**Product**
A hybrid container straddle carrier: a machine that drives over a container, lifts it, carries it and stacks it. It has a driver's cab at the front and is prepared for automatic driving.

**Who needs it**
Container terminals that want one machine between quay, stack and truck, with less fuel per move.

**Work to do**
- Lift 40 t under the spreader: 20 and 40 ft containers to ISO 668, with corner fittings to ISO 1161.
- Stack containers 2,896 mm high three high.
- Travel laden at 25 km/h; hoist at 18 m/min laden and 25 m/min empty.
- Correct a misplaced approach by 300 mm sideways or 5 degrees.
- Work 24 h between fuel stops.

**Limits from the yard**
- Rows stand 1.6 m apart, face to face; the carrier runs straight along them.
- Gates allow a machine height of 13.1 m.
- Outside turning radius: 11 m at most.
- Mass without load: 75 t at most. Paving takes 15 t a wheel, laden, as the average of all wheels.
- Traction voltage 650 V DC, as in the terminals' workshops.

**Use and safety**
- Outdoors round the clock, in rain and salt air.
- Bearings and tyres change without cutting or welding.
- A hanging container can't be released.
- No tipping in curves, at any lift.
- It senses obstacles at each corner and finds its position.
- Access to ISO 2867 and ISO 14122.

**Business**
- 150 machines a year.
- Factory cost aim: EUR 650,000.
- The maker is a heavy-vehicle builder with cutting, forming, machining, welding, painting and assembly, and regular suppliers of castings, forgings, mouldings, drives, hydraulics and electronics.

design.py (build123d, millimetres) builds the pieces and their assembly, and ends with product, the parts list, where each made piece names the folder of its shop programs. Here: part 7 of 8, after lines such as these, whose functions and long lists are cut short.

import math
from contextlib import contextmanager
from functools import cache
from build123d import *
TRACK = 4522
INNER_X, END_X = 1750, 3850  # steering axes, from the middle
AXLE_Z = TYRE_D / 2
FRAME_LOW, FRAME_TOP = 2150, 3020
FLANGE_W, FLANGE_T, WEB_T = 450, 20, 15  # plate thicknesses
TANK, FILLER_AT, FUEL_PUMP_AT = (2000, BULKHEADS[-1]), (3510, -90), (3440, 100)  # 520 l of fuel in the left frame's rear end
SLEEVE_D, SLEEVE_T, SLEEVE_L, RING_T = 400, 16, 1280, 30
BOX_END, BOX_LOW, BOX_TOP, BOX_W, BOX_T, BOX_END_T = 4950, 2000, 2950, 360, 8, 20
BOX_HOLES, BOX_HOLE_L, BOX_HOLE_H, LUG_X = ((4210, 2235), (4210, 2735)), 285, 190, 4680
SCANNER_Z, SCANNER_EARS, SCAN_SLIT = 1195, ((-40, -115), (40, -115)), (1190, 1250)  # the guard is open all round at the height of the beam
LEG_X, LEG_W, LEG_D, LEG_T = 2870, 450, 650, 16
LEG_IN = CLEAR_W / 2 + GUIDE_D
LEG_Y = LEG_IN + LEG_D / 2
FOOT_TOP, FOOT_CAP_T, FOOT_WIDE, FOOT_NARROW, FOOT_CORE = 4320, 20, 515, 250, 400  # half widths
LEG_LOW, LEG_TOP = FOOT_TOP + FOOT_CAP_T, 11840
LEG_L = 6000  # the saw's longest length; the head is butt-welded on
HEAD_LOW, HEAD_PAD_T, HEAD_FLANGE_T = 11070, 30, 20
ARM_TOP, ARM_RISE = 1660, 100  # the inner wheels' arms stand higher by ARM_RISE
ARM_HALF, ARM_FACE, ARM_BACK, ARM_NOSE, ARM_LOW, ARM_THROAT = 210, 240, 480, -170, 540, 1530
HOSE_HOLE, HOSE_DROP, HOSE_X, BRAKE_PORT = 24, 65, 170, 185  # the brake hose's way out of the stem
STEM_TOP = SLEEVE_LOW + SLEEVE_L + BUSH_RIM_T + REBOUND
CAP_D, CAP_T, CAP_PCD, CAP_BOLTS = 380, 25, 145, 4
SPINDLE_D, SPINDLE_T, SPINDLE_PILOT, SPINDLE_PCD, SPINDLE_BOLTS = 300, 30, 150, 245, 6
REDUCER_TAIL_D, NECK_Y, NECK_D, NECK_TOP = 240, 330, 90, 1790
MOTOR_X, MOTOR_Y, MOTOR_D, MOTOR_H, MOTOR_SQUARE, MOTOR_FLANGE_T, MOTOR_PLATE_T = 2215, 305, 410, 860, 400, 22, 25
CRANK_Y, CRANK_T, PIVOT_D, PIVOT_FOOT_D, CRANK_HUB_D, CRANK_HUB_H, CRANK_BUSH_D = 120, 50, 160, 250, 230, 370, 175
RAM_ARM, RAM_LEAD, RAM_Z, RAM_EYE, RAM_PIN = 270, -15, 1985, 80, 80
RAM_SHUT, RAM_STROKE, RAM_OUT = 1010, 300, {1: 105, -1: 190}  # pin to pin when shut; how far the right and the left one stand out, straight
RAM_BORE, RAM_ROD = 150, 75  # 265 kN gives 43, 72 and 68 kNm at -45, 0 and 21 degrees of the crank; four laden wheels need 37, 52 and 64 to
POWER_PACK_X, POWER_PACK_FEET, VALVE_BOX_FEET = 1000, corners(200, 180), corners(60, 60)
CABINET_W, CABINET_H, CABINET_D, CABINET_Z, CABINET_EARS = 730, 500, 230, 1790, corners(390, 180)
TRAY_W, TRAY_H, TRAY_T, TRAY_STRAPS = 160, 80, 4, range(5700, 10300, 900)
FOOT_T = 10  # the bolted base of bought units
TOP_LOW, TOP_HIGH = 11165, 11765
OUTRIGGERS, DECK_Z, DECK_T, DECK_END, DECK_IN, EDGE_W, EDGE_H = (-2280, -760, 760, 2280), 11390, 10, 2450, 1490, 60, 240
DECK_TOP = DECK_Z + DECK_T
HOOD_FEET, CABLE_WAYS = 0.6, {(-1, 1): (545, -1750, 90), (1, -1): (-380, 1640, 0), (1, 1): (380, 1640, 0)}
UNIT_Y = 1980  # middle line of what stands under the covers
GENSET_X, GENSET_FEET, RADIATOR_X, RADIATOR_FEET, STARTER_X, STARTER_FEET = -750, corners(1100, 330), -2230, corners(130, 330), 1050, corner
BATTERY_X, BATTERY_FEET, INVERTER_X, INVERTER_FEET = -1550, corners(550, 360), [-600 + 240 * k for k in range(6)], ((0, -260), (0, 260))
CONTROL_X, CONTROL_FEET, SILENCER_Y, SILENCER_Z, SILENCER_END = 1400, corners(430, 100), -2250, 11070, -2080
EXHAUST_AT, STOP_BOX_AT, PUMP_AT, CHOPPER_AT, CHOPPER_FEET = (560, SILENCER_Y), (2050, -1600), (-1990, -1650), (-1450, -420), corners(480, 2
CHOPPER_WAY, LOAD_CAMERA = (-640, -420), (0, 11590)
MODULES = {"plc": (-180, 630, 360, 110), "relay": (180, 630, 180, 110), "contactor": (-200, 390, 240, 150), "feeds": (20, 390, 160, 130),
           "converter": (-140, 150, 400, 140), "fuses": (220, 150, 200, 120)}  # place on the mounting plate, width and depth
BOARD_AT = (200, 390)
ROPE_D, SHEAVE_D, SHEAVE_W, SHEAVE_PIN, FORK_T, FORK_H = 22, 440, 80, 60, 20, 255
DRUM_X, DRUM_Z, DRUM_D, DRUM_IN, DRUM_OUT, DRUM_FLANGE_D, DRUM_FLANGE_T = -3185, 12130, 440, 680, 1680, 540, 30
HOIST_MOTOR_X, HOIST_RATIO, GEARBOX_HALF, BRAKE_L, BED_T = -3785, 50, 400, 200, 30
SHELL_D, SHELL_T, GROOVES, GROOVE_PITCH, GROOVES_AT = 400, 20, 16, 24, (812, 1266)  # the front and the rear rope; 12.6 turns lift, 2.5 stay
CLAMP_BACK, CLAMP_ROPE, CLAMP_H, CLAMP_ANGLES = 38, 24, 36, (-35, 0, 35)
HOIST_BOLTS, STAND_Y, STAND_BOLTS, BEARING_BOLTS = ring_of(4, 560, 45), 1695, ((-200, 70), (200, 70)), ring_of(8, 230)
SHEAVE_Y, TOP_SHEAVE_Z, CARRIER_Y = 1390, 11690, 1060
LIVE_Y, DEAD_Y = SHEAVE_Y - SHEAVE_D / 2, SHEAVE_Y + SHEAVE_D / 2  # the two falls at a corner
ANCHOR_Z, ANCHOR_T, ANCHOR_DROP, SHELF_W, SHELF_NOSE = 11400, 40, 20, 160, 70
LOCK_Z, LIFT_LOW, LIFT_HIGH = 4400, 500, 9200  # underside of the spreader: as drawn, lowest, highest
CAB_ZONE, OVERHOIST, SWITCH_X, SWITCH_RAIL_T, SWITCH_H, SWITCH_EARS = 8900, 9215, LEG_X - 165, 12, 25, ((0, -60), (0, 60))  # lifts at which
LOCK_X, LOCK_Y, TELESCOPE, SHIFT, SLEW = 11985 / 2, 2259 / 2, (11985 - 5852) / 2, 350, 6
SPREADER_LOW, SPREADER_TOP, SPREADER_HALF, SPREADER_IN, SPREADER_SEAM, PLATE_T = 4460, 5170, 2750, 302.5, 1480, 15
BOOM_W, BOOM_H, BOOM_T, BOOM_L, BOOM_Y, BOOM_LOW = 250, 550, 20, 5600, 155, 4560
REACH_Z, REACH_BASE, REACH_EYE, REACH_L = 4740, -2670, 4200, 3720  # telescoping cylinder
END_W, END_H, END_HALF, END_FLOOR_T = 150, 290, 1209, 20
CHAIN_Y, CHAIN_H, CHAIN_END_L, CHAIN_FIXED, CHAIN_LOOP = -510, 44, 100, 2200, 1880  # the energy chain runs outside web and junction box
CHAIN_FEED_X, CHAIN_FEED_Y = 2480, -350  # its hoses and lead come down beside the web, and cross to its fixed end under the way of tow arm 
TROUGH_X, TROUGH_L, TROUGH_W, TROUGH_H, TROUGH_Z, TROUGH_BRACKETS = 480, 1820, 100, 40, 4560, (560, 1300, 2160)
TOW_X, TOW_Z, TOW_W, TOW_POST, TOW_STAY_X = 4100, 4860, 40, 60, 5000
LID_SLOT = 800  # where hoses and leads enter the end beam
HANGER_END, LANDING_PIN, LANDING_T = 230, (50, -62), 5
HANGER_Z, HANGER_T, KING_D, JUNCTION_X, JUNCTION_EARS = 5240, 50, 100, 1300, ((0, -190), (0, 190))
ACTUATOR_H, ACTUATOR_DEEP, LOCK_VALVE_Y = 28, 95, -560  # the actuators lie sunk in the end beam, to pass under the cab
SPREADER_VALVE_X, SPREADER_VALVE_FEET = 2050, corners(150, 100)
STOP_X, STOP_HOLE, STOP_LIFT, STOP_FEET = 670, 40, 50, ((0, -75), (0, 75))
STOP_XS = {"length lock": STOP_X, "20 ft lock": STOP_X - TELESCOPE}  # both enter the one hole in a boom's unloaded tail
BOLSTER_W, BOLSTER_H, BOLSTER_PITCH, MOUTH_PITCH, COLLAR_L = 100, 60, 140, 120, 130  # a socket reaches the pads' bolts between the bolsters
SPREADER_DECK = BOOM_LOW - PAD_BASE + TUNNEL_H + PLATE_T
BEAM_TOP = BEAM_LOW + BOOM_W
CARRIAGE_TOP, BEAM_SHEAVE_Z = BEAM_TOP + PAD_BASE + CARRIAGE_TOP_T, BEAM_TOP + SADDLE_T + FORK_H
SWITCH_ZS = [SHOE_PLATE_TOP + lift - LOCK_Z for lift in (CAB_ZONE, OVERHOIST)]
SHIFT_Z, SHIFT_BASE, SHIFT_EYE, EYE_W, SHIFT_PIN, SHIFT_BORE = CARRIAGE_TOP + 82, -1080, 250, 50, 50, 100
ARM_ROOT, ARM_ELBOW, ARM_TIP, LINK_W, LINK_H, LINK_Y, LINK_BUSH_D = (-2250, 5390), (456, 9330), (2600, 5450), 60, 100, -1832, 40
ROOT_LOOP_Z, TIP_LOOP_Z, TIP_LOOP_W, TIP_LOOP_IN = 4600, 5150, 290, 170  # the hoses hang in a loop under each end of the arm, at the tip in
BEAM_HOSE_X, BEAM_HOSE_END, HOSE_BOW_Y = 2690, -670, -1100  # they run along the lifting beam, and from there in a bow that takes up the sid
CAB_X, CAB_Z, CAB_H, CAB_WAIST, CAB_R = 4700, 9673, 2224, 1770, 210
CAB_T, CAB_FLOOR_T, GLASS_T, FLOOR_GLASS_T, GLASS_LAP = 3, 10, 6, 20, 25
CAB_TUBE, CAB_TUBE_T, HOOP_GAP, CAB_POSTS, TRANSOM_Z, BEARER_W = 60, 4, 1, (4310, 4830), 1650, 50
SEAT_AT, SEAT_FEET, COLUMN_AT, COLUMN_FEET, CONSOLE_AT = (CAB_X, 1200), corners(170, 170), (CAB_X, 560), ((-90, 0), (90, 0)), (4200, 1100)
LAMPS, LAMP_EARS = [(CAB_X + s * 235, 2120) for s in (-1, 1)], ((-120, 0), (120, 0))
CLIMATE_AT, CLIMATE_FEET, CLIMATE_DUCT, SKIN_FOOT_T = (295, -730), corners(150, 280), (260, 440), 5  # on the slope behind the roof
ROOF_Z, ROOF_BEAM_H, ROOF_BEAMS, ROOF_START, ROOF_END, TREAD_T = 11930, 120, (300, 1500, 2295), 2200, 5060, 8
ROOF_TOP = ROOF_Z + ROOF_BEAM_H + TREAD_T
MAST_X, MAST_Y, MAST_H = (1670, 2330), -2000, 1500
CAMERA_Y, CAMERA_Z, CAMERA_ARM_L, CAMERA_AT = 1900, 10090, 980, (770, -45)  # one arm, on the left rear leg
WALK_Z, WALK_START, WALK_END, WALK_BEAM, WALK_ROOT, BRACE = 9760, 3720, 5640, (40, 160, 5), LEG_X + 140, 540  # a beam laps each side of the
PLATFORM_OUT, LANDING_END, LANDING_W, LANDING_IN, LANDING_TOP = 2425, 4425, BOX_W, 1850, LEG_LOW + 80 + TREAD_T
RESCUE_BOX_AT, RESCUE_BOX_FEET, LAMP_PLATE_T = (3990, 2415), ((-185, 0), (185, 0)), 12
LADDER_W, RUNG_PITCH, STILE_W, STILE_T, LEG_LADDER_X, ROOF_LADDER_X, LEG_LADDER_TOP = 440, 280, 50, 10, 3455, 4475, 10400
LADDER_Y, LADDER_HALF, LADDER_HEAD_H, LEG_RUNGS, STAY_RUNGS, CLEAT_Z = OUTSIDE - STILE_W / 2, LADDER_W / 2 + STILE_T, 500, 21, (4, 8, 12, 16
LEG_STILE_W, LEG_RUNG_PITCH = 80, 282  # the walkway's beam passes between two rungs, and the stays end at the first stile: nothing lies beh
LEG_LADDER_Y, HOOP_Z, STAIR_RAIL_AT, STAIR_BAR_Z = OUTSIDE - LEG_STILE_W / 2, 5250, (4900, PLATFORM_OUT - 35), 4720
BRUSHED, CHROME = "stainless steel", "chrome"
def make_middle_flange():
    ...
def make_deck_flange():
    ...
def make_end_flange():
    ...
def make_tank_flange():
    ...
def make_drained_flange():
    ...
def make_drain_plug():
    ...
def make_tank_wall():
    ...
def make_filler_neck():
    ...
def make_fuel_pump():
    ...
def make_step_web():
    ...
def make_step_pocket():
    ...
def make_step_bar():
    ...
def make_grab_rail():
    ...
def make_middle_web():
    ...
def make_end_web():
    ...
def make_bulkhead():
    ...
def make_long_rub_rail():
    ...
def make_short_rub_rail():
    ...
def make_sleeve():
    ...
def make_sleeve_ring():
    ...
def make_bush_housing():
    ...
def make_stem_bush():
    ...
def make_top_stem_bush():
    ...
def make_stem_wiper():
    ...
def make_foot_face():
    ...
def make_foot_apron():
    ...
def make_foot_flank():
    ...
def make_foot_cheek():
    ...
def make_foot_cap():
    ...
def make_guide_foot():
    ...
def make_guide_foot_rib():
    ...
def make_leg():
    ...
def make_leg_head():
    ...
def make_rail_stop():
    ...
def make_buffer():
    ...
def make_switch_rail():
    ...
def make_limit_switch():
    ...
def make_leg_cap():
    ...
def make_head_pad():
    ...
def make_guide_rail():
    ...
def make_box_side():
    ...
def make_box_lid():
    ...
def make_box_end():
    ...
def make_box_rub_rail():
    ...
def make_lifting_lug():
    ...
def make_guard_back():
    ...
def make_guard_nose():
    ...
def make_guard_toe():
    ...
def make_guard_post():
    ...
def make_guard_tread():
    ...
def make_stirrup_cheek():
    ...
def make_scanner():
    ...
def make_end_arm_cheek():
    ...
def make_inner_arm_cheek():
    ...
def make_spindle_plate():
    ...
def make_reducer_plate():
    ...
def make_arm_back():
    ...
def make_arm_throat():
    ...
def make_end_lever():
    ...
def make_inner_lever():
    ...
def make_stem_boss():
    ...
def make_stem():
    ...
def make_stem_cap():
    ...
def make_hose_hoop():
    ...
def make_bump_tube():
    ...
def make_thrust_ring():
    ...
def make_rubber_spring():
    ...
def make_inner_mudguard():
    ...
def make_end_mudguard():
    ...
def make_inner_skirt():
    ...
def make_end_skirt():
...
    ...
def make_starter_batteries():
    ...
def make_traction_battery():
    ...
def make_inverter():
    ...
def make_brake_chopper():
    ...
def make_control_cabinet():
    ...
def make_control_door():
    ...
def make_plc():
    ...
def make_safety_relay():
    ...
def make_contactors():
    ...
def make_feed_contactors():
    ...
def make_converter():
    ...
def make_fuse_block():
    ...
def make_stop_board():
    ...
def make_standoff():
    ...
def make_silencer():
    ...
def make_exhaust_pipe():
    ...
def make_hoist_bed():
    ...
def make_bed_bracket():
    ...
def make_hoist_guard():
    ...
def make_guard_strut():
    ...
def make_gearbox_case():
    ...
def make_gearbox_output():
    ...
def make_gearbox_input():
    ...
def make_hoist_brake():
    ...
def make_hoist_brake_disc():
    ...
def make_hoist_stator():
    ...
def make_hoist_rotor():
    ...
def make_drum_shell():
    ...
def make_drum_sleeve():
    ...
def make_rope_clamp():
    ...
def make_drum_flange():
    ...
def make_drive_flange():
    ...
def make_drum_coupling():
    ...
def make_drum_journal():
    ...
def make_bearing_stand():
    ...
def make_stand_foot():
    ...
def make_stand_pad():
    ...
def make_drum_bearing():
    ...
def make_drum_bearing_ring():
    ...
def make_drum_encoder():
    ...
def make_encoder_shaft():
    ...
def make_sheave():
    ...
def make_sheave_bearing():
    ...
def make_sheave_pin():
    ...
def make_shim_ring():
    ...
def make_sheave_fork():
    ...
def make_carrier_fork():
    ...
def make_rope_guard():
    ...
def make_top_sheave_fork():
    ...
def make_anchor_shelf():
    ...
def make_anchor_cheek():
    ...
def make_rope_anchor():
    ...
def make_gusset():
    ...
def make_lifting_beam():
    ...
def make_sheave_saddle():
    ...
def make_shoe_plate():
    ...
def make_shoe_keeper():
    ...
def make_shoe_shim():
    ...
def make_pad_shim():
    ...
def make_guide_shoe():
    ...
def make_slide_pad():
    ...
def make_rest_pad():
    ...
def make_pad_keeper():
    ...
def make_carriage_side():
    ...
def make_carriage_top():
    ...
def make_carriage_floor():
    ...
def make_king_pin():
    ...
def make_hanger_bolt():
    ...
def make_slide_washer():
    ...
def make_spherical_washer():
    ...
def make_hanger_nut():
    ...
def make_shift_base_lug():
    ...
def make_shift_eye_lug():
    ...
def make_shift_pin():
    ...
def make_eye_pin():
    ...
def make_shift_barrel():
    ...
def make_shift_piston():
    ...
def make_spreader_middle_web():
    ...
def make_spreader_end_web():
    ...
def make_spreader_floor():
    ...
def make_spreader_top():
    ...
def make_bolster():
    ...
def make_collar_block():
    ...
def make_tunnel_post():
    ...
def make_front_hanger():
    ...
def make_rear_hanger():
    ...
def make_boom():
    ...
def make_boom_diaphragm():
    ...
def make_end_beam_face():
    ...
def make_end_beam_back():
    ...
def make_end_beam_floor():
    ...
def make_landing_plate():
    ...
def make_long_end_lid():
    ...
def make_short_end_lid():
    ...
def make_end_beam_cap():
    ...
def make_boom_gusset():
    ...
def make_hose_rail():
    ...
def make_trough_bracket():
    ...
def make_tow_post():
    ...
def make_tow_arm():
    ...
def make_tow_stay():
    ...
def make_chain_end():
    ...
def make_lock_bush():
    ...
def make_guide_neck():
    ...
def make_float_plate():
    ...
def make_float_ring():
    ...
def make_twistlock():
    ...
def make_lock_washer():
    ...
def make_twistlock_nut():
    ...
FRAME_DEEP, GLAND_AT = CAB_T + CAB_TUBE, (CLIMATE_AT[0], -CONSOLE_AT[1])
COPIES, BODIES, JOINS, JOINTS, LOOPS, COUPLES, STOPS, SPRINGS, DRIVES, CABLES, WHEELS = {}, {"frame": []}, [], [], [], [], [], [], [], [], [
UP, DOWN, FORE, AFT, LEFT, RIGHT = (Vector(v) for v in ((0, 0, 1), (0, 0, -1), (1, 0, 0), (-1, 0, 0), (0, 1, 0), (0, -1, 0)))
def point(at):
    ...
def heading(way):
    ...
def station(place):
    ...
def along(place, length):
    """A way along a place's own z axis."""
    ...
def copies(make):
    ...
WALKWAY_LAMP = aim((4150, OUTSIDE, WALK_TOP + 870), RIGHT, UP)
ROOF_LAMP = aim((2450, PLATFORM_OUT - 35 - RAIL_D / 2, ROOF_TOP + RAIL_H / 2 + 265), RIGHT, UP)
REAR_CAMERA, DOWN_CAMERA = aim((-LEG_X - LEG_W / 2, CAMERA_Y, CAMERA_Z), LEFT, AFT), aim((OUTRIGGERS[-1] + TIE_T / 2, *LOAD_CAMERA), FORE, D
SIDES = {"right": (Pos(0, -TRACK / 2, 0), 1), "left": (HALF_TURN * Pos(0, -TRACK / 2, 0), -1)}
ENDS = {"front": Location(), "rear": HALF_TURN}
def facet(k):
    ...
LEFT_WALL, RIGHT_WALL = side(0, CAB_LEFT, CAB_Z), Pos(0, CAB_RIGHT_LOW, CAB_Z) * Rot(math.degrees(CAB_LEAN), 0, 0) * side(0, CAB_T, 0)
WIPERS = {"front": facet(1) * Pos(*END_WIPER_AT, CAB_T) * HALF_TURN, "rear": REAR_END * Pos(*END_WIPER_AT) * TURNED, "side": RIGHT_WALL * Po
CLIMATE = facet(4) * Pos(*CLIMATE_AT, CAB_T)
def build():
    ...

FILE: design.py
def lay(d, *path, bend=None, finish="black rubber", first=()):
    """A line along corner points, bent to four diameters; a body's name in the path puts the points after it on that body."""
    on, marks, through = "frame", [], list(first)
    for item in path:
        if isinstance(item, str):
            on = item
        else:
            marks.append((on, Vector(item)))
    runs = [b - a for (_, a), (_, b) in zip(marks, marks[1:])]
    for (on, at), before, after in zip(marks, [runs[0], *runs], [*runs, runs[-1]]):
        u, v = before.normalized(), after.normalized()
        half = math.radians(u.get_angle(v)) / 2
        back = min((bend or 4 * d) * math.tan(half), before.length / 2, after.length / 2)
        arc = [(at + (v - u).normalized() * back * math.tan(half / 2), (u + v).normalized())] if bend and back > 30 else []
        for spot, way in [(at - u * back, u), *arc, (at + v * back, v)] if back > 1 else [(at, u)]:
            if not through or math.dist(through[-1][1], point(spot)) > 2:
                through.append([on, point(spot), heading(way)])
    CABLES.append({"d": d, "finish": finish, "through": through})


def wound(start, s, leaves, turns=8):
    """A rope on its drum, from its clamps through the grooves, and the point at which it leaves."""
    r, clamped = DRUM_D / 2, start - CLAMP_BACK + CLAMP_ROPE
    marks = [(a, clamped, (SHELL_D + ROPE_D) / 2) for a in (50, 0, -50)] + [(-90, clamped, r + 6), (-135, start + GROOVE_PITCH / 2, r + 6)]
    marks += [(-180 - 45 * k, start + GROOVE_PITCH * (k // 8 + 0.5), r + 5 * (k % 8 in (0, 7))) for k in range(8 * turns + (180 - leaves) // 45 + 1)]
    *laps, last = [(Vector(math.cos(math.radians(a)), 0, math.sin(math.radians(a))), y, radius) for a, y, radius in marks]
    at = lambda out, y, radius: Vector(DRUM_X, s * y, DRUM_Z) + out * radius
    return [["drums", point(at(*lap)), heading(LEFT.cross(lap[0]))] for lap in laps], at(*last)


def reeve_ropes():
    """Two falls at each corner: from the drum round the beam's sheave to an anchor on the top frame."""
    r, low, anchor = SHEAVE_D / 2, BEAM_SHEAVE_Z - SHEAVE_D / 2, ANCHOR_Z - ANCHOR_DROP - 200
    carrier, top = TOP_HIGH + FORK_H + r, TOP_SHEAVE_Z + r
    for s in (1, -1):
        live, dead = s * LIVE_Y, s * DEAD_Y
        laps, leaves = wound(GROOVES_AT[0], s, 90)
        lay(ROPE_D, leaves, (17, s * CARRIER_Y, carrier), (LEG_X - 480, live, top + 30), (LEG_X, live, top - 26), "front lifting beam", (LEG_X, live, low), (LEG_X, dead, low), "frame", (LEG_X, dead, anchor), bend=r, finish="dark grey steel", first=laps)
        laps, leaves = wound(GROOVES_AT[1], s, 0)
        lay(ROPE_D, leaves, "rear lifting beam", (-LEG_X, dead, low + 600), (-LEG_X, dead, low), (-LEG_X, live, low), "frame", (-LEG_X, live, anchor), bend=r, finish="dark grey steel", first=laps)


UNDER, AFT_Y, TRAY_X, TRAY_Y, LANE_Y = TOP_LOW - 20, 1000, LEG_W / 2 - LEG_X + 23, LEG_Y + 100, -SLEEVE_D / 2 - 14
FACES = {name: Vector(CONTROL_X + x, UNIT_Y + 138 - deep, DECK_TOP + z) for name, (x, z, _, deep) in MODULES.items()}
LEADS, FRONT_LEADS = [], []


def from_cabinet(source):
    """The way from a module in the control cabinet to below the deck; each call takes the next lane."""
    lane, (x, y, z) = len(LEADS), FACES[source]
    level, drop = DECK_TOP + 545 - 18 * lane, 590 - 34 * lane
    x, z = x + 35 - 22 * LEADS.count(source), z - 40
    LEADS.append(source)
    return [(x, y, z), (x, UNIT_Y - 110, z), (CONTROL_X - 320, UNIT_Y - 70, level), (850, UNIT_Y - 70, level), (850, 1605, level), (drop, 1605, level), (drop, 1605, UNDER - 12 * lane)]


def to_front(source):
    """The way from a module out through the front end of the left cover; each call takes the next lane."""
    (x, y, z), lane, level = FACES[source], UNIT_Y - 85 + 20 * len(FRONT_LEADS), DECK_TOP + 470
    x -= 20 * FRONT_LEADS.count(source) - 75
    FRONT_LEADS.append(source)
    return [(x, y, z), (x, UNIT_Y - 80, z), (CONTROL_X + 340, lane, level), (2200, lane, level)]


def under_deck(path, y, x):
    """Leads a way on, level below the top frame: across to y, then along to x."""
    x0, _, z = path[-1]
    return [*path, (x0, y, z), (x, y, z)]


def from_inverter(k):
    x, plug = INVERTER_X[k], DECK_TOP + 570
    return [(x, UNIT_Y - 120, plug), (x, UNIT_Y - 120, plug + 130), (x, 1645, plug + 130), (x, 1645, UNDER - 28 * k)]


def wire_power():
    x, y, z = FACES["contactor"]
    plug, way = DECK_TOP + 570, CABLE_WAYS[-1, 1]
    for u in (-12, 12):  # the battery's two poles
        lay(22, (BATTERY_X + 780, UNIT_Y + 230 + u, plug + 150), (640, UNIT_Y + 230 + u, plug + 150), (820, UNIT_Y + 25 + u, z + 35), (x - 120, UNIT_Y + 25 + u, z + 35))
    lay(36, (x - 120, UNIT_Y + 75, z - 35), (890, UNIT_Y + 75, z - 35), (890, UNIT_Y + 75, plug + 270), (INVERTER_X[-1], UNIT_Y, plug + 270), (INVERTER_X[-1], UNIT_Y, plug))  # DC bus
    for to, x0 in zip(INVERTER_X, INVERTER_X[1:]):
        lay(36, (x0, UNIT_Y + 120, plug), (x0, UNIT_Y + 120, plug + 260), (to, UNIT_Y, plug + 260), (to, UNIT_Y, plug))
    x0, (u, v), high = INVERTER_X[0], CHOPPER_WAY, TOP_HIGH + 250
    lay(36, (x0, UNIT_Y + 120, plug), (x0, UNIT_Y + 120, plug + 340), (x0 + 140, 1650, plug + 340), (x0 + 140, 1650, UNDER - 210), (u, v, UNDER - 210), (u, v, high), (CHOPPER_AT[0] + 450, v, high))  # brake chopper
    for source, d, u, v, end in (("feeds", 24, 0, -120, (GENSET_X + 800, -UNIT_Y, DECK_TOP + 760)), ("plc", 10, 0, 0, (GENSET_X + 800, -UNIT_Y + 110, DECK_TOP + 800)),
                                 ("relay", 8, 25, 30, (GENSET_X + 800, -UNIT_Y + 160, DECK_TOP + 830)), ("fuses", 14, 0, 120, (STARTER_X - 260, -UNIT_Y + 200, DECK_TOP + 400))):
        path = from_cabinet(source)
        lay(d, *path, (way[0] + u, way[1] + v, path[-1][2]), (way[0] + u, way[1] + v, end[2]), (way[0] + math.copysign(200, end[0] - way[0]), *end[1:]), end)
    high = DECK_TOP + 300
    lay(18, (STARTER_X - 260, -UNIT_Y - 100, high), (440, -UNIT_Y - 100, high), (440, -UNIT_Y - 360, high), (GENSET_X - 200, -UNIT_Y - 360, high), (GENSET_X - 200, -UNIT_Y - 230, high))  # starter
    lay(10, (GENSET_X - 1000, -UNIT_Y, DECK_TOP + 520), (RADIATOR_X + 105, -UNIT_Y, DECK_TOP + 520))  # fan
    lay(8, (GENSET_X - 1000, 180 - UNIT_Y, high), (PUMP_AT[0], 180 - UNIT_Y, high), (PUMP_AT[0], 180 - UNIT_Y, DECK_TOP + 80), (PUMP_AT[0], PUMP_AT[1] - 45, DECK_TOP + 80))  # coolant pump
    high = DECK_TOP + 790
    lay(80, (GENSET_X - 180, -UNIT_Y - 220, high), (GENSET_X + 60, -UNIT_Y - 220, high), (GENSET_X + 340, SILENCER_Y, high), (*EXHAUST_AT, high), (*EXHAUST_AT, SILENCER_Z + 95), finish=BRUSHED)  # lagged exhaust hose
    for y, z0, z1 in ((-60, 800, 930), (-170, 200, 110)):  # engine coolant
        lay(50, (GENSET_X - (960 if z0 > 680 else 1000), y - UNIT_Y, DECK_TOP + z0), (-1900, y - UNIT_Y, DECK_TOP + z0), (-2060, y - UNIT_Y, DECK_TOP + z1), (RADIATOR_X + 40, y - UNIT_Y, DECK_TOP + z1))
    lay(20, (RADIATOR_X + 40, PUMP_AT[1], DECK_TOP + 80), (PUMP_AT[0] - 80, PUMP_AT[1], DECK_TOP + 80))
    under, port, battery = UNDER - 170, DECK_TOP + 330, BATTERY_X + 780
    for start, low, x0, u in ((PUMP_AT[0] + 80, DECK_TOP + 80, INVERTER_X[0] + 60, 60), (RADIATOR_X + 40, DECK_TOP + 160, INVERTER_X[-1] - 60, -60)):  # coolant to the battery, and back from the last inverter
        end = [(x0, 1630, DECK_TOP + 100), (x0, UNIT_Y - 265, port), (battery, UNIT_Y - 265, port)] if u > 0 else [(x0, 1630, port), (x0, UNIT_Y - 225, port)]
        lay(20, (start, PUMP_AT[1], low), (400, PUMP_AT[1], low), (way[0], way[1] + u, low + 40), (way[0], way[1] + u, under), (x0, way[1] + 400, under), (x0, 1630, under), *end)
    lay(20, (battery, UNIT_Y - 150, port), (INVERTER_X[0] - 100, UNIT_Y - 150, port))  # from the battery on to the first inverter
    for x0 in INVERTER_X[:-1]:
        for d, y, z in ((8, 150, 450), (20, -150, 330)):  # CAN, safe torque off and coolant, from one inverter to the next
            lay(d, (x0 + 100, UNIT_Y + y, DECK_TOP + z), (x0 + 140, UNIT_Y + y, DECK_TOP + z))


def wire_cabinet():
    board, relay, fuses = Vector(CONTROL_X + BOARD_AT[0], UNIT_Y + 138 - 11.6, DECK_TOP + BOARD_AT[1]), FACES["relay"], FACES["fuses"]
    for u in (-10, 10):  # 24 V to the stop board, and its two channels to the safety relay and on to the contactors' coils
        lay(3, fuses + (70, 0, u), fuses + (70, -60, u), board + (-36, -190, u / 4), board + (-36, -14, u / 4))
        lay(3, board + (36, -14, u), board + (36, -125, u), relay + (u, -25, 0), relay + (u, 0, 0))
        for x, coils in ((-30, FACES["contactor"]), (-45, FACES["feeds"])):
            lay(3, relay + (x, 0, u), relay + (x, -70, u), coils + (60, -25, u), coils + (60, 0, u))
        lay(5, board + (0, -14, 2.8 * u), board + (0, -135, 2.8 * u), relay + (u + 20, -25, 30), relay + (u + 20, 0, 30))  # a stop loop, to the terminals of the buttons' cables
    for d, first, u, second, v in ((14, "converter", 170, "fuses", -80), (8, "converter", 140, "fuses", -55), (16, "contactor", 90, "fuses", -25), (16, "fuses", 0, "feeds", 0), (6, "fuses", 20, "plc", 150), (6, "plc", 170, "relay", -75)):
        start, stop = FACES[first] + (u, 0, 35), FACES[second] + (v, 0, 35)
        lay(d, start, (start.X, UNIT_Y - 95, start.Z), (stop.X, UNIT_Y - 95, stop.Z), stop)
    level = DECK_TOP + 450
    lay(8, relay + (-70, 0, -20), relay + (-70, -63, -20), (CONTROL_X - 300, UNIT_Y - 35, level), (790, UNIT_Y - 35, level), (INVERTER_X[-1] + 100, UNIT_Y + 150, level))  # CAN and safe torque off
    for source, d, u in (("plc", 10, 0), ("relay", 8, 20)):  # the traction battery's 24 V and CAN, and the two channels that enable its contactors
        start, high, lane = FACES[source] + (-50, 0, 15), level + 30 + u, UNIT_Y + 260 + u
        lay(d, start, (start.X, UNIT_Y - 35, start.Z), (CONTROL_X - 330, UNIT_Y - 35, high), (950 - u, UNIT_Y - 35, high), (950 - u, lane, high), (BATTERY_X + 780, lane, high))


def wire_top_frame():
    cell = ANCHOR_Z - ANCHOR_DROP - 40
    for k, s in enumerate((1, -1)):
        box = Vector(HOIST_MOTOR_X - 340, s * (GEARBOX_HALF + BRAKE_L + 500), DRUM_Z)
        path = under_deck(from_inverter(k), s * AFT_Y, DRUM_X - 260)
        lay(32, *path, (box.X + 400, box.Y, TOP_LOW + 220), (box.X, box.Y, TOP_LOW + 280), box + DOWN * 190)
        lay(10, box + RIGHT * s * 170, (box.X, s * (GEARBOX_HALF + BRAKE_L / 2), DRUM_Z), (HOIST_MOTOR_X - 250, s * (GEARBOX_HALF + BRAKE_L / 2), DRUM_Z))  # brake
    plug = Pos(CAMERA_AT[0] - 95, CAMERA_AT[1], 60)
    path, lamp, back = under_deck(from_cabinet("plc"), AFT_Y + 50, DRUM_X - 100), (REAR_CAMERA * plug).position, -LEG_X - LEG_W / 2 - 16
    lay(10, *path, (DRUM_X - 100, DEAD_Y, HEAD_LOW - 100), (DRUM_X - 100, lamp.Y, HEAD_LOW - 100), (back, lamp.Y, HEAD_LOW - 250), (back, lamp.Y, CAMERA_Z), (lamp.X + 100, lamp.Y, CAMERA_Z), lamp)
    path = under_deck(from_cabinet("relay"), AFT_Y - 50, DRUM_X - 320)
    lay(10, *path, (DRUM_X - 320, 1950, path[-1][2]), (DRUM_X - 320, 1950, DRUM_Z), (DRUM_X, 1950, DRUM_Z), (DRUM_X, STAND_Y + 165, DRUM_Z))  # drum encoder
    lay(8, (DRUM_X + 45, STAND_Y + 140, DRUM_Z), (-2720, STAND_Y + 140, DRUM_Z), (-2720, LIVE_Y + 150, cell), (-2720, LIVE_Y, cell), (40 - LEG_X, LIVE_Y, cell))  # and on to the rear load cells
    lay(8, *to_front("relay"), (2520, 1890, cell + 300), (2520, DEAD_Y, cell), (LEG_X - 40, DEAD_Y, cell))  # front load cells
    for e, y in ((1, DEAD_Y), (-1, LIVE_Y)):
        lay(8, *[(e * (LEG_X - x), s * y, z) for s in (1, -1) for x, z in ((40, cell - 15), (130, cell - 15), (130, UNDER))[::s]])
    x, y = SWITCH_X - 20, LEG_IN - SWITCH_RAIL_T - 15
    lay(8, *to_front("relay"), (2500, 1915, cell + 300), (2630, y, UNDER), (2630, y, SWITCH_ZS[1] + 15), (x, y, SWITCH_ZS[1] + 15))  # upper limit
    lay(8, (x, y, SWITCH_ZS[1] - 15), (2630, y, SWITCH_ZS[1] - 15), (2630, y, SWITCH_ZS[0]), (x, y, SWITCH_ZS[0]))  # cab zone
    lamp = (DOWN_CAMERA * plug).position
    lay(10, *to_front("plc"), (2480, 1935, cell + 300), (2480, 1935, UNDER), (lamp.X, lamp.Y, UNDER), lamp)
    for x0 in MAST_X:
        path = under_deck(from_cabinet("plc"), 15 - DECK_IN, x0 + 40)
        lay(8, *path, (x0 + 40, 15 - DECK_IN, DECK_TOP + 20), (x0, MAST_Y + 28, DECK_TOP + 20), (x0, MAST_Y + 28, DECK_TOP + MAST_H))
    lay(8, *under_deck(from_cabinet("relay"), 15 - DECK_IN, STOP_BOX_AT[0]), (STOP_BOX_AT[0], 15 - DECK_IN, DECK_TOP + 40), (*STOP_BOX_AT, DECK_TOP + 40), (*STOP_BOX_AT, DECK_TOP + 84))
    upper, lower = ((lamp * Pos(x, 15, LAMP_PLATE_T + 26)).position for lamp, x in ((ROOF_LAMP, -100), (WALKWAY_LAMP, 100)))
    lay(6, *to_front("plc")[:-1], (2120, UNIT_Y, DECK_TOP + 470), (2120, upper.Y, ROOF_TOP + 40), (upper.X, upper.Y, ROOF_TOP + 40), upper)  # walkway lamps
    lay(6, *to_front("plc"), (2500, lower.Y - 20, ROOF_Z - 30), (lower.X, lower.Y - 20, ROOF_Z - 30), lower)
    lay(8, (LEG_LADDER_X, LEG_LADDER_Y - 19, LEG_LADDER_TOP + LADDER_HEAD_H), (LEG_LADDER_X, LEG_LADDER_Y - 16.5, LANDING_TOP + LEG_RUNG_PITCH), finish=BRUSHED)  # fall-arrest wire, EN 353-1


def wire_cab():
    nape, inward, console = (facet(4) * Pos(*GLAND_AT)).position, along(facet(4), -1), Vector(*CONSOLE_AT, CAB_Z)
    to_cab = lambda source, u: [*to_front(source), (2560, 1700 + u, 11880), (3480, 1700 + u, 11880)]
    gland = lambda u: [nape + LEFT * u - inward * 200, nape + LEFT * u + inward * 120]
    for source, d, u in (("plc", 16, 0), ("relay", 8, 16)):  # the bus, and the two channels of the driver's stop button
        lay(d, *to_cab(source, u), *gland(u), console + (-180, u, 400), console + (-60, u, 400))
    outlet = (CLIMATE * Pos(0, 10 - CLIMATE_DUCT[1] / 2, -30)).position
    lay(14, *to_cab("fuses", -18), *gland(-18), outlet + LEFT * 90 + inward * 90, outlet)  # air conditioner
    lay(10, console + (0, -90, 40), console + (0, -250, 40), (COLUMN_AT[0], COLUMN_AT[1] + 200, CAB_Z + 40), (COLUMN_AT[0], COLUMN_AT[1] + 50, CAB_Z + 40))
    high = CAB_Z + CAB_H - CAB_TUBE - 6
    ceiling = {"front": [(4100, 1600, high), (5300, 1600, high), (5650, 1600, CAB_Z + TRANSOM_Z)], "rear": [], "side": [(4300, 1250, high), (CAB_X, 320, high)]}
    for k, (end, seat) in enumerate(WIPERS.items()):
        u = 40 + 10 * k
        lay(6, console + (-60, u, 400), console + (-180, u, 400), gland(u)[1], *ceiling[end], seat.position + along(seat, -80), seat.position)
    floor = CAB_Z - CAB_FLOOR_T
    lay(22, (4750, 1640, floor), (4720, 1660, floor - 200), (4500, 1760, floor - 200), (4350, LEG_IN - WALK_BEAM[0] / 2, WALK_Z - WALK_BEAM[1]), bend=150)  # the cab's earth bond
    first, second = ((RIGHT_WALL * Pos(x, z + 50, 45)).position for x, z in LAMPS)
    lay(8, *to_cab("plc", -40), (3520, first.Y, first.Z + 45), first + UP * 45, first)
    lay(8, first + FORE * 30, first + (30, 0, 45), second + UP * 45, second)

def wire_side(hand):
    s = 1 if hand == "left" else -1
    at = lambda x, y, z: (x, s * (TRACK / 2 - y), z)  # y counts inboard from the line of the wheels
    top, box_low, block_x = FRAME_TOP, FRAME_TOP + 350, POWER_PACK_X + 120

    def down_leg(path, lane):
        y = s * (TRAY_Y - 55 + 30 * lane)
        return [*under_deck(path, s * (SHEAVE_Y + 80 + 30 * lane), TRAY_X), (TRAY_X, y, LEG_LOW + LEG_L + 100), (TRAY_X, y, LEG_LOW + 200)]

    along_edge = lambda z: [at(-2320, -100, 3800), at(-2320, -100, 3300), at(-2150, LANE_Y, z)]
    lay(26, *down_leg(from_inverter(3 - s), 0), at(-2290, 80, 3950), at(-2290, 80, top + MOTOR_PLATE_T + 600))
    lay(26, *down_leg(from_inverter(4 - s), 1), *along_edge(top + 14), at(MOTOR_X - 250, LANE_Y, top + 14), at(MOTOR_X - 100, LANE_Y + 50, top + 130), at(MOTOR_X, 60, top + 190), at(MOTOR_X, 60, top + MOTOR_PLATE_T + 330))
    lay(16, *down_leg(from_cabinet("feeds"), 2), *along_edge(top + 36), at(130 - POWER_PACK_X, LANE_Y, top + 36), at(130 - POWER_PACK_X, LANE_Y, top + 280), at(130 - POWER_PACK_X, -120, top + 280))
    lay(14, *down_leg(from_cabinet("relay"), 3), *along_edge(top + 52), at(-300, LANE_Y, top + 52), at(-300, 0, top + 150), at(-300, 0, box_low))
    if hand == "left":  # fuel from the tank up to the engine's day tank, and the pump's lead
        (x, y), u, tank = FUEL_PUMP_AT, CABLE_WAYS[-1, 1][0], Vector(GENSET_X + 1120, -UNIT_Y + 140, DECK_TOP + 80)
        lay(14, *down_leg([tank, (u - 30, tank.Y, tank.Z), (u - 30, tank.Y, UNDER - 250)], 4), at(-2390, -70, 3850), at(-2390, 30, 3560), at(80 - x, 30, 3560), at(-x, y, 3400), at(-x, y, top + 140))
        lay(8, at(-260, 0, box_low), at(-260, 0, top + 150), at(-260, LANE_Y, top + 140), at(-2050, LANE_Y, top + 140), at(-2330, -25, 3500), at(120 - x, -15, 3500), at(120 - x, y, top + 100), at(50 - x, y, top + 100))
    edge, web = FLANGE_W / 2 + 10, SLEEVE_D / 2 + WEB_T + 5.5
    from_box = lambda x, z: [at(x, 0, box_low), at(x, 0, top + 60), at(x, edge, top + 60), at(x, edge, z)]
    for e in (1, -1):
        lay(10, *from_box(-160 + 30 * e, top - 45), at(e * 470, edge, top - 45), at(e * 500, web, top - 45), at(e * 4000, web, top - 45), at(e * BOX_HOLES[1][0], edge, BOX_HOLES[1][1]), at(e * BOX_HOLES[1][0], 0, BOX_HOLES[1][1]), at(e * 4550, 0, BOX_LOW + 450),
            at(e * (BOX_END + 55), 0, BOX_LOW + 450), at(e * (BOX_END + 55), 140, BOX_LOW + 450), at(e * (BOX_END + 55), 140, SCANNER_Z + 75), at(e * (BOX_END + 55), 76, SCANNER_Z + 75))
    lay(10, *from_box(-100, top - 58), at(470, edge, top - 58), at(500, web, top - 58), at(LEG_X, web, top - 58), at(LEG_X, edge, top - 400), at(LEG_X, edge, CABINET_Z + 310), at(LEG_X, -100, CABINET_Z + 310), at(LEG_X, -100, CABINET_Z + CABINET_H / 2))
    lay(10, at(70, 0, box_low + 100), at(POWER_PACK_X - 130, 60, box_low + 100), at(POWER_PACK_X - 130, 60, top + 360))  # valves
    lay(8, *from_box(-70, RAM_Z + 260), at(400, edge, RAM_Z + 260), at(900, edge + 10, RAM_Z + 85), at(900, 100, RAM_Z + 20), f"{hand} steering barrel", at(900, 30, RAM_Z), at(900, CRANK_Y - RAM_ARM + RAM_BORE / 2 + 9, RAM_Z))  # position sensor
    lay(25, at(195 - POWER_PACK_X, 0, top + 480), at(-520, 0, top + 480), at(-400, 120, top + 25), at(500, 120, top + 25), at(640, 60, top + 90), at(POWER_PACK_X - 200, 60, top + 90))  # pressure
    lay(25, at(-20 - POWER_PACK_X, 145, top + 230), at(-620, 150, top + 230), at(-480, 150, top + 25), at(540, 150, top + 25), at(640, -40, top + 90), at(POWER_PACK_X - 200, -40, top + 90))  # return
    base = RAM_SHUT + RAM_OUT[-s] - s * RAM_LEAD
    for x, port in ((block_x + 40, base - RAM_PIN - 50), (block_x - 40, base - 660)):
        lay(18, at(x, 80, top + 230), at(x, 285, top + 230), at(x, 285, RAM_Z + 60), at(port, 200, RAM_Z), f"{hand} steering barrel", at(port, 40, RAM_Z), at(port, CRANK_Y - RAM_ARM + RAM_BORE / 2 + 20, RAM_Z))
    for k, (end, e, row) in enumerate((end, e, row) for end, e in (("front", 1), ("rear", -1)) for row in ("inner", "end")):  # brake hoses
        x, rise, lane = e * (INNER_X if row == "inner" else END_X), ARM_RISE * (row == "inner"), top + 70 + 16 * k
        over, out, turn = STEM_TOP + rise + CAP_T + 80, ARM_TOP + rise - HOSE_DROP, -s * HOSE_X
        run = [at(x - e * 150, LANE_Y, lane), at(x, LANE_Y, over)] if rise else [at(e * 2050, LANE_Y, lane), at(e * 2330, -5, top + 460), at(e * 3500, -5, top + 460), at(x - e * 200, 0, over)]
        port = [at(x + turn - s * 20, 330, AXLE_Z), at(x - s * REDUCER_TAIL_D / 2, 330, AXLE_Z)] if rise else [at(x, 330, AXLE_Z + BRAKE_PORT), at(x, ARM_FACE - SPINDLE_T, AXLE_Z + BRAKE_PORT)]
        lay(14, at(block_x, -80, lane), at(block_x, LANE_Y, lane), *run, f"{hand} {end} {row} arm", at(x, 0, over), at(x, 0, out), at(x + turn, 0, out), at(x + turn, 330, out), *port)


def wire_boom(boom, from_valves, junction):
    """The locks' hoses and leads, which cross the telescope's stroke in the energy chain."""
    low, high = TROUGH_Z + TRAY_T + CHAIN_H / 2, TOW_Z + (TOW_W + CHAIN_H) / 2
    fixed, towed, lid, inside = CHAIN_FIXED + CHAIN_END_L, TOW_X + CHAIN_END_L, LOCK_Z + END_H, LOCK_Z + 40
    # As the boom comes in, the chain rolls down into its trough, and its loop moves back by half the stroke
    lay(CHAIN_H, "spreader", (CHAIN_FIXED, CHAIN_Y, low), (CHAIN_LOOP, CHAIN_Y, low), (CHAIN_LOOP, CHAIN_Y, high), boom, (TOW_X, CHAIN_Y, high), bend=150, finish="black plastic")

    def to_valve(lane):
        y, x = CHAIN_Y + lane, LOCK_X + lane
        return [boom, (towed, y, high), (LOCK_X - 80, y, high + 10), (x, LOCK_VALVE_Y + lane, high + 10), (x, LOCK_VALVE_Y + lane, lid + 70)]

    def from_valve(lane, z, deep=inside):
        """From the lock valve through the lid's slot into the end beam."""
        return [boom, (LOCK_X + lane, LOCK_VALVE_Y - 45, lid + z), (LOCK_X + lane, 60 - LID_SLOT, lid + z), (LOCK_X + lane, 60 - LID_SLOT, deep)]

    port, head = lid + (FOOT_T + ACTUATOR_H) / 2, LOCK_Y - 52
    for lane in (-20, 20):  # two hoses: valve block, chain, lock valve
        x = CHAIN_FEED_X + lane
        lay(16, *from_valves(lane / 2 - 30, x), (x, CHAIN_FEED_Y, SPREADER_DECK + 70), (x, CHAIN_FEED_Y, low), (x, CHAIN_Y - lane, low), (fixed, CHAIN_Y - lane, low))
        lay(16, *to_valve(lane))
    lay(12, "spreader", (JUNCTION_X + 170, junction.Y, SPREADER_LOW + 400), (CHAIN_FEED_X, junction.Y, SPREADER_LOW + 400), (CHAIN_FEED_X, junction.Y, low), (CHAIN_FEED_X, CHAIN_Y, low), (fixed, CHAIN_Y, low))  # its coil, and the switches
    lay(12, *to_valve(0))
    for d, lane in ((16, 0), (8, -15)):  # a twin hose and a switch lead to each actuator
        x = LOCK_X + lane
        lay(d, boom, (x, LOCK_VALVE_Y - 45, port), (x, -head, port))
        lay(d, *from_valve(lane, 50), (x, LID_SLOT - 320, inside), (x, LID_SLOT + 40, port), (x, head, port))
    for s, lane in ((1, 15), (-1, 25)):  # the landing pins' leads
        pin = Vector(LOCK_X + LANDING_PIN[0], s * (LOCK_Y + LANDING_PIN[1]), LOCK_Z + 35)
        lay(6, *from_valve(lane, 50, pin.Z + 25), pin + UP * 25, pin)


def wire_spreader():
    root, elbow, tip = (Vector(x, LINK_Y, z) for x, z in (ARM_ROOT, ARM_ELBOW, ARM_TIP))
    u, v, step_in = (elbow - root).normalized(), (tip - elbow).normalized(), LEFT * (LINK_W + 1)
    over_u, over_v = (w.cross(LEFT) * (LINK_H / 2 + 13) for w in (u, v))
    deck, side_y, face = SPREADER_DECK, -TRACK / 2, LEG_W / 2 - LEG_X + 14
    junction = Vector(JUNCTION_X, -SPREADER_IN - WEB_T - 70, SPREADER_LOW + 640)
    starts = [(130 - POWER_PACK_X, side_y + 65, FRAME_TOP + 480), (-200 - POWER_PACK_X, side_y + 160, FRAME_TOP + 480), (-200, side_y + 40, FRAME_TOP + 480)]
    ends = [[(SPREADER_VALVE_X + x, -250, deck + 70), (SPREADER_VALVE_X + x, -70, deck + 70)] for x in (55, -55)] + [[junction + (300, 0, 100), junction + (100, 0, 100), junction + (100, 0, 0)]]
    for d, y, start, end in zip((20, 20, 12), (-20, 2, 20), starts, ends):  # pressure, return and bus
        lane, edge, loop_y, level = LEFT * y, side_y + FLANGE_W / 2 + 20, LINK_Y + TIP_LOOP_IN + y, BEAM_TOP - y
        lay(d, start, (start[0], edge + 90, start[2]), (start[0] - 150, edge, FRAME_TOP + 100 + y), (-1900, edge, FRAME_TOP + 100 + y), (-2000, side_y + 20, FRAME_TOP + 150 + y), (-2380 + y, side_y + 20, FRAME_TOP + 300),
            (-2480 + y, side_y + 20, 3950), (face + 70, LINK_Y + y, FOOT_TOP), (face, LINK_Y + y, ROOT_LOOP_Z), (root.X, LINK_Y + y, ROOT_LOOP_Z), root + lane + (-150, 0, 40),
            "upper link", root + lane + u * 400 + over_u, elbow + lane - u * 250 + over_u, elbow + lane + (-120, 0, 150),
            "lower link", elbow + lane + step_in + (120, 0, 150), elbow + lane + step_in + v * 250 + over_v, tip + lane + step_in - v * 1300 + over_v, tip + lane + LEFT * TIP_LOOP_IN - v * 800 + over_v,
            "front lifting beam", (BEAM_HOSE_X - TIP_LOOP_W, loop_y, TIP_LOOP_Z), (BEAM_HOSE_X, loop_y, TIP_LOOP_Z), (BEAM_HOSE_X, loop_y, level), (BEAM_HOSE_X, BEAM_HOSE_END, level),
            (SPREADER_VALVE_X - 50 - 5 * y, HOSE_BOW_Y - 4 * y, level), "spreader", *end, bend=130)
    lay(12, "spreader", junction, junction + UP * 150, (1000, -280, deck + 108), (1000, -75, deck + 108), (-1000, 75, deck + 108), (-1000, 280, deck + 108), (-junction.X, -junction.Y, junction.Z + 150), (-junction.X, -junction.Y, junction.Z))
    lay(10, "spreader", junction + FORE * 50, junction + (50, 0, 180), (SPREADER_VALVE_X - 110, -220, deck + 135), (SPREADER_VALVE_X - 110, -115, deck + 135))
    for (end, turn), e in zip(ENDS.items(), (1, -1)):
        def from_valves(y, x, z=BOLSTER_H + 10):
            """From the valve block along the spreader's top to x, as seen from this end."""
            block_x = e * SPREADER_VALVE_X
            return ["spreader", (block_x + math.copysign(170, x - block_x), y, deck + z), (x, y, deck + z)]

        with station(turn):
            for k, port in enumerate((SHIFT_BASE + SHIFT_PIN + 50, SHIFT_BASE + 870)):
                lay(14, *from_valves(-15 - 25 * k, 2350), (2360 + 30 * k, -15 - 25 * k, SHIFT_Z), f"{end} lifting beam", (2480, port, SHIFT_Z + 160), (LEG_X, port, SHIFT_Z + 160), (LEG_X, port, SHIFT_Z + SHIFT_BORE / 2 + 20))
            lay(14, *from_valves(e * 12 - 32, STOP_X + 400, BOLSTER_H + 30), (STOP_X + 330, -BOOM_Y, deck + 110), (STOP_X + 200, -BOOM_Y, deck + 260), (STOP_X + 120, -BOOM_Y, deck + 228))
            into_tunnel = lambda k, z: [*from_valves(-18 * k - 18, -2480), (-2600, -110 - 22 * k, deck + 20), (-2790, -110 - 22 * k, deck + 20), (-2790, -110 - 22 * k, z)]
            port, gland = REACH_Z + 60, REACH_BASE + REACH_L - 40
            lay(16, *into_tunnel(1, 4900), (REACH_BASE + 100, -BOOM_Y, 4900), (REACH_BASE + 100, -BOOM_Y, port))
            lay(16, *into_tunnel(0, 4930), (-2450, -110, 4930), (-2200, -BOOM_Y, port + 70), (gland, -BOOM_Y, port + 70), (gland, -BOOM_Y, port))
            lay(8, "spreader", junction + AFT * 100, junction + (-100, 0, 130), (STOP_X + 400, -BOOM_Y - 80, deck + 100), (STOP_X + 90, -BOOM_Y - 80, deck + 205), (STOP_X + 90, -BOOM_Y - 25, deck + 205))
            far = STOP_X - TELESCOPE  # the lock for 20 ft
            lay(14, "spreader", (e * SPREADER_VALVE_X, -20, deck + 165), (e * SPREADER_VALVE_X, -20, deck + 260), *[(x, -45, deck + 125) for x in (1600, -1700) if e > 0], (far + 240, -BOOM_Y, deck + 260), (far + 120, -BOOM_Y, deck + 228))
            lay(8, "spreader", *[(-JUNCTION_X - 140, -junction.Y, z) for z in (junction.Z, deck + 280)], (far + 90, -40, deck + 280), (far + 90, -40, deck + 205), (far + 90, 25 - BOOM_Y, deck + 205))
            lay(8, "spreader", junction + AFT * 50, junction + (-50, 0, 200), (2300, -200, deck + 180), f"{end} lifting beam", (2600, -500, SHIFT_Z + 110), (LEG_X, -700, SHIFT_Z + 160), (LEG_X, -700, SHIFT_Z + SHIFT_BORE / 2 + 9))  # position sensor
            wire_boom(f"{end} boom", from_valves, junction)


def wire():
    reeve_ropes()
    wire_power()
    wire_cabinet()
    wire_top_frame()
    wire_cab()
    for hand in SIDES:
        wire_side(hand)
    wire_spreader()


if __name__ == "__main__":
    build()
    wire()
    level = {f"{j['name']}.slide": 0 for j in JOINTS if j["type"] == "turn-slide"}
    locks = [j["name"] for j in JOINTS if "twistlock" in j["name"]]
    pins = [f"{end} {name}" for end in ENDS for name in STOP_XS]
    assembly = Compound(children=[
        *copies(make_middle_flange),  # Middle flange
        *copies(make_deck_flange),  # Deck flange
        *copies(make_end_flange),  # End flange
        *copies(make_tank_flange),  # Tank flange
        *copies(make_drained_flange),  # Drained flange
        *copies(make_drain_plug),  # Drain plug
        *copies(make_tank_wall),  # Tank wall
        *copies(make_filler_neck),  # Filler neck
        *copies(make_fuel_pump),  # Fuel pump
        *copies(make_step_web),  # Step web
        *copies(make_step_pocket),  # Step pocket
        *copies(make_step_bar),  # Step bar
        *copies(make_grab_rail),  # Grab rail
        *copies(make_middle_web),  # Middle web
        *copies(make_end_web),  # End web
        *copies(make_bulkhead),  # Bulkhead
        *copies(make_long_rub_rail),  # Long rub rail
        *copies(make_short_rub_rail),  # Short rub rail
        *copies(make_sleeve),  # Sleeve
        *copies(make_sleeve_ring),  # Sleeve ring
        *copies(make_bush_housing),  # Bush housing
        *copies(make_stem_bush),  # Stem bush
        *copies(make_top_stem_bush),  # Top stem bush
        *copies(make_stem_wiper),  # Stem wiper
        *copies(make_foot_face),  # Foot face
        *copies(make_foot_apron),  # Foot apron
        *copies(make_foot_flank),  # Foot flank
        *copies(make_foot_cheek),  # Foot cheek
        *copies(make_foot_cap),  # Foot cap
        *copies(make_guide_foot),  # Guide foot
        *copies(make_guide_foot_rib),  # Guide foot rib
        *copies(make_leg),  # Leg
        *copies(make_leg_head),  # Leg head
        *copies(make_rail_stop),  # Rail stop
        *copies(make_buffer),  # Buffer
        *copies(make_switch_rail),  # Switch rail
        *copies(make_limit_switch),  # Limit switch
        *copies(make_leg_cap),  # Leg cap
        *copies(make_head_pad),  # Head pad
        *copies(make_guide_rail),  # Guide rail
        *copies(make_box_side),  # Box side
        *copies(make_box_lid),  # Box lid
        *copies(make_box_end),  # Box end
        *copies(make_box_rub_rail),  # Box rub rail
        *copies(make_lifting_lug),  # Lifting lug
        *copies(make_guard_back),  # Guard back
        *copies(make_guard_nose),  # Guard nose
        *copies(make_guard_toe),  # Guard toe
        *copies(make_guard_post),  # Guard post
        *copies(make_guard_tread),  # Guard tread
        *copies(make_stirrup_cheek),  # Stirrup cheek
        *copies(make_scanner),  # Scanner
        *copies(make_end_arm_cheek),  # End arm cheek
        *copies(make_inner_arm_cheek),  # Inner arm cheek
        *copies(make_spindle_plate),  # Spindle plate
        *copies(make_reducer_plate),  # Reducer plate
        *copies(make_arm_back),  # Arm back
        *copies(make_arm_throat),  # Arm throat
        *copies(make_end_lever),  # End lever
        *copies(make_inner_lever),  # Inner lever
        *copies(make_stem_boss),  # Stem boss
        *copies(make_stem),  # Stem
        *copies(make_stem_cap),  # Stem cap
        *copies(make_hose_hoop),  # Hose hoop
        *copies(make_bump_tube),  # Bump tube
        *copies(make_thrust_ring),  # Thrust ring
        *copies(make_rubber_spring),  # Rubber spring
        *copies(make_inner_mudguard),  # Inner mudguard
        *copies(make_end_mudguard),  # End mudguard
        *copies(make_inner_skirt),  # Inner skirt
        *copies(make_end_skirt),  # End skirt
        *copies(make_mud_flap),  # Mud flap
        *copies(make_flap_rivet),  # Flap rivet
        *copies(make_tyre),  # Tyre
        *copies(make_rim),  # Rim
        *copies(make_spindle),  # Spindle
        *copies(make_hub),  # Hub
        *copies(make_hub_flange),  # Hub flange
        *copies(make_hub_cap),  # Hub cap
        *copies(make_inner_bearing_cup),  # Inner bearing cup
        *copies(make_inner_bearing_cone),  # Inner bearing cone
        *copies(make_outer_bearing_cup),  # Outer bearing cup
        *copies(make_outer_bearing_cone),  # Outer bearing cone
        *copies(make_hub_seal),  # Hub seal
        *copies(make_brake_seal),  # Brake seal
        *copies(make_cap_seal),  # Cap seal
        *copies(make_lock_nut),  # Lock nut
        *copies(make_parking_brake),  # Parking brake
        *copies(make_parking_discs),  # Parking discs
        *copies(make_reducer_case),  # Reducer case
        *copies(make_reducer_hub),  # Reducer hub
        *copies(make_reducer_input),  # Reducer input
        *copies(make_travel_stator),  # Travel stator
        *copies(make_teal_travel_stator),  # Teal travel stator
        *copies(make_travel_rotor),  # Travel rotor
        *copies(make_motor_plate),  # Motor plate
        *copies(make_transfer_case),  # Transfer case
        *copies(make_transfer_wheel),  # Transfer wheel
        *copies(make_transfer_idler),  # Transfer idler
        *copies(make_transfer_output),  # Transfer output
        *copies(make_joint_cup),  # Joint cup
        *copies(make_drive_tube),  # Drive tube
        *copies(make_drive_spline),  # Drive spline
        *copies(make_ball_stud),  # Ball stud
        *copies(make_ball_socket),  # Ball socket
        *copies(make_jam_nut),  # Jam nut
        *copies(make_drag_rod),  # Drag rod
        *copies(make_track_rod),  # Track rod
        *copies(make_crank),  # Crank
        *copies(make_ram_lever),  # Ram lever
        *copies(make_crank_hub),  # Crank hub
        *copies(make_crank_bush),  # Crank bush
        *copies(make_steering_pad),  # Steering pad
        *copies(make_pivot_cap),  # Pivot cap
        *copies(make_crank_washer),  # Crank washer
        *copies(make_crank_pivot),  # Crank pivot
        *copies(make_ram_post),  # Ram post
        *copies(make_ram_lug),  # Ram lug
        *copies(make_crank_pin),  # Crank pin
        *copies(make_steering_barrel),  # Steering barrel
        *copies(make_steering_piston),  # Steering piston
        *copies(make_power_pack),  # Power pack
        *copies(make_valve_station),  # Valve station
        *copies(make_accumulator),  # Accumulator
        *copies(make_valve_box),  # Valve box
        *copies(make_cabinet_bracket),  # Cabinet bracket
        *copies(make_side_cabinet),  # Side cabinet
        *copies(make_stop_button),  # Stop button
        *copies(make_stop_box),  # Stop box
        *copies(make_cable_tray),  # Cable tray
        *copies(make_tray_strap),  # Tray strap
        *copies(make_camera_arm),  # Camera arm
        *copies(make_work_lamp),  # Work lamp
        *copies(make_cross_beam),  # Cross beam
        *copies(make_middle_beam),  # Middle beam
        *copies(make_long_beam),  # Long beam
        *copies(make_head_flange),  # Head flange
        *copies(make_head_shim),  # Head shim
        *copies(make_cross_beam_cap),  # Cross beam cap
        *copies(make_outrigger),  # Outrigger
        *copies(make_outrigger_knee),  # Outrigger knee
        *copies(make_tie_plate),  # Tie plate
        *copies(make_front_service_floor),  # Front service floor
        *copies(make_rear_service_floor),  # Rear service floor
        *copies(make_short_gangway),  # Short gangway
        *copies(make_long_gangway),  # Long gangway
        *copies(make_floor_rib),  # Floor rib
        *copies(make_rear_end_screen),  # Rear end screen
        *copies(make_front_end_screen),  # Front end screen
        *copies(make_duct_stand),  # Duct stand
        *copies(make_rope_duct),  # Rope duct
        *copies(make_sheave_hood),  # Sheave hood
        *copies(make_edge_beam),  # Edge beam
        *copies(make_right_rear_deck),  # Right rear deck
        *copies(make_right_front_deck),  # Right front deck
        *copies(make_left_rear_deck),  # Left rear deck
        *copies(make_left_front_deck),  # Left front deck
        *copies(make_radiator_panel),  # Radiator panel
        *copies(make_engine_panel),  # Engine panel
        *copies(make_generator_panel),  # Generator panel
        *copies(make_starter_panel),  # Starter panel
        *copies(make_battery_panel),  # Battery panel
        *copies(make_inverter_panel),  # Inverter panel
        *copies(make_right_hood_back),  # Right hood back
        *copies(make_left_hood_back),  # Left hood back
        *copies(make_service_hatch),  # Service hatch
        *copies(make_seam_strip),  # Seam strip
        *copies(make_panel_foot),  # Panel foot
        *copies(make_right_hood_roof),  # Right hood roof
        *copies(make_left_hood_roof),  # Left hood roof
        *copies(make_right_hood_end),  # Right hood end
        *copies(make_left_hood_end),  # Left hood end
        *copies(make_long_air_hood),  # Long air hood
        *copies(make_short_air_hood),  # Short air hood
        *copies(make_air_cowl),  # Air cowl
        *copies(make_cowl_cheek),  # Cowl cheek
        *copies(make_drip_tray),  # Drip tray
        *copies(make_generator_set),  # Generator set
        *copies(make_radiator),  # Radiator
        *copies(make_coolant_pump),  # Coolant pump
        *copies(make_starter_batteries),  # Starter batteries
        *copies(make_traction_battery),  # Traction battery
        *copies(make_inverter),  # Inverter
        *copies(make_brake_chopper),  # Brake chopper
        *copies(make_control_cabinet),  # Control cabinet
        *copies(make_control_door),  # Control door
        *copies(make_plc),  # Plc
        *copies(make_safety_relay),  # Safety relay
        *copies(make_contactors),  # Contactors
        *copies(make_feed_contactors),  # Feed contactors
        *copies(make_converter),  # Converter
        *copies(make_fuse_block),  # Fuse block
        *copies(make_stop_board),  # Stop board
        *copies(make_standoff),  # Standoff
        *copies(make_silencer),  # Silencer
        *copies(make_exhaust_pipe),  # Exhaust pipe
        *copies(make_hoist_bed),  # Hoist bed
        *copies(make_bed_bracket),  # Bed bracket
        *copies(make_hoist_guard),  # Hoist guard
        *copies(make_guard_strut),  # Guard strut
        *copies(make_gearbox_case),  # Gearbox case
        *copies(make_gearbox_output),  # Gearbox output
        *copies(make_gearbox_input),  # Gearbox input
        *copies(make_hoist_brake),  # Hoist brake
        *copies(make_hoist_brake_disc),  # Hoist brake disc
        *copies(make_hoist_stator),  # Hoist stator
        *copies(make_hoist_rotor),  # Hoist rotor
        *copies(make_drum_shell),  # Drum shell
        *copies(make_drum_sleeve),  # Drum sleeve
        *copies(make_rope_clamp),  # Rope clamp
        *copies(make_drum_flange),  # Drum flange
        *copies(make_drive_flange),  # Drive flange
        *copies(make_drum_coupling),  # Drum coupling
        *copies(make_drum_journal),  # Drum journal
        *copies(make_bearing_stand),  # Bearing stand
        *copies(make_stand_foot),  # Stand foot
        *copies(make_stand_pad),  # Stand pad
        *copies(make_drum_bearing),  # Drum bearing
        *copies(make_drum_bearing_ring),  # Drum bearing ring
        *copies(make_drum_encoder),  # Drum encoder
        *copies(make_encoder_shaft),  # Encoder shaft
        *copies(make_sheave),  # Sheave
        *copies(make_sheave_bearing),  # Sheave bearing
        *copies(make_sheave_pin),  # Sheave pin
        *copies(make_shim_ring),  # Shim ring
        *copies(make_sheave_fork),  # Sheave fork
        *copies(make_carrier_fork),  # Carrier fork
        *copies(make_rope_guard),  # Rope guard
        *copies(make_top_sheave_fork),  # Top sheave fork
        *copies(make_anchor_shelf),  # Anchor shelf
        *copies(make_anchor_cheek),  # Anchor cheek
        *copies(make_rope_anchor),  # Rope anchor
        *copies(make_gusset),  # Gusset
        *copies(make_lifting_beam),  # Lifting beam
        *copies(make_sheave_saddle),  # Sheave saddle
        *copies(make_shoe_plate),  # Shoe plate
        *copies(make_shoe_keeper),  # Shoe keeper
        *copies(make_shoe_shim),  # Shoe shim
        *copies(make_pad_shim),  # Pad shim
        *copies(make_guide_shoe),  # Guide shoe
        *copies(make_slide_pad),  # Slide pad
        *copies(make_rest_pad),  # Rest pad
        *copies(make_pad_keeper),  # Pad keeper
        *copies(make_carriage_side),  # Carriage side
        *copies(make_carriage_top),  # Carriage top
        *copies(make_carriage_floor),  # Carriage floor
        *copies(make_king_pin),  # King pin
        *copies(make_hanger_bolt),  # Hanger bolt
        *copies(make_slide_washer),  # Slide washer
        *copies(make_spherical_washer),  # Spherical washer
        *copies(make_hanger_nut),  # Hanger nut
        *copies(make_shift_base_lug),  # Shift base lug
        *copies(make_shift_eye_lug),  # Shift eye lug
        *copies(make_shift_pin),  # Shift pin
        *copies(make_eye_pin),  # Eye pin
        *copies(make_shift_barrel),  # Shift barrel
        *copies(make_shift_piston),  # Shift piston
        *copies(make_spreader_middle_web),  # Spreader middle web
        *copies(make_spreader_end_web),  # Spreader end web
        *copies(make_spreader_floor),  # Spreader floor
        *copies(make_spreader_top),  # Spreader top
        *copies(make_bolster),  # Bolster
        *copies(make_collar_block),  # Collar block
        *copies(make_tunnel_post),  # Tunnel post
        *copies(make_front_hanger),  # Front hanger
        *copies(make_rear_hanger),  # Rear hanger
        *copies(make_boom),  # Boom
        *copies(make_boom_diaphragm),  # Boom diaphragm
        *copies(make_end_beam_face),  # End beam face
        *copies(make_end_beam_back),  # End beam back
        *copies(make_end_beam_floor),  # End beam floor
        *copies(make_landing_plate),  # Landing plate
        *copies(make_long_end_lid),  # Long end lid
        *copies(make_short_end_lid),  # Short end lid
        *copies(make_end_beam_cap),  # End beam cap
        *copies(make_boom_gusset),  # Boom gusset

        *copies(make_hose_rail),  # Hose rail
        *copies(make_trough_bracket),  # Trough bracket
        *copies(make_tow_post),  # Tow post
        *copies(make_tow_arm),  # Tow arm
        *copies(make_tow_stay),  # Tow stay
        *copies(make_chain_end),  # Chain end
        *copies(make_lock_bush),  # Lock bush
        *copies(make_guide_neck),  # Guide neck
        *copies(make_float_plate),  # Float plate
        *copies(make_float_ring),  # Float ring
        *copies(make_twistlock),  # Twistlock
        *copies(make_lock_washer),  # Lock washer
        *copies(make_twistlock_nut),  # Twistlock nut
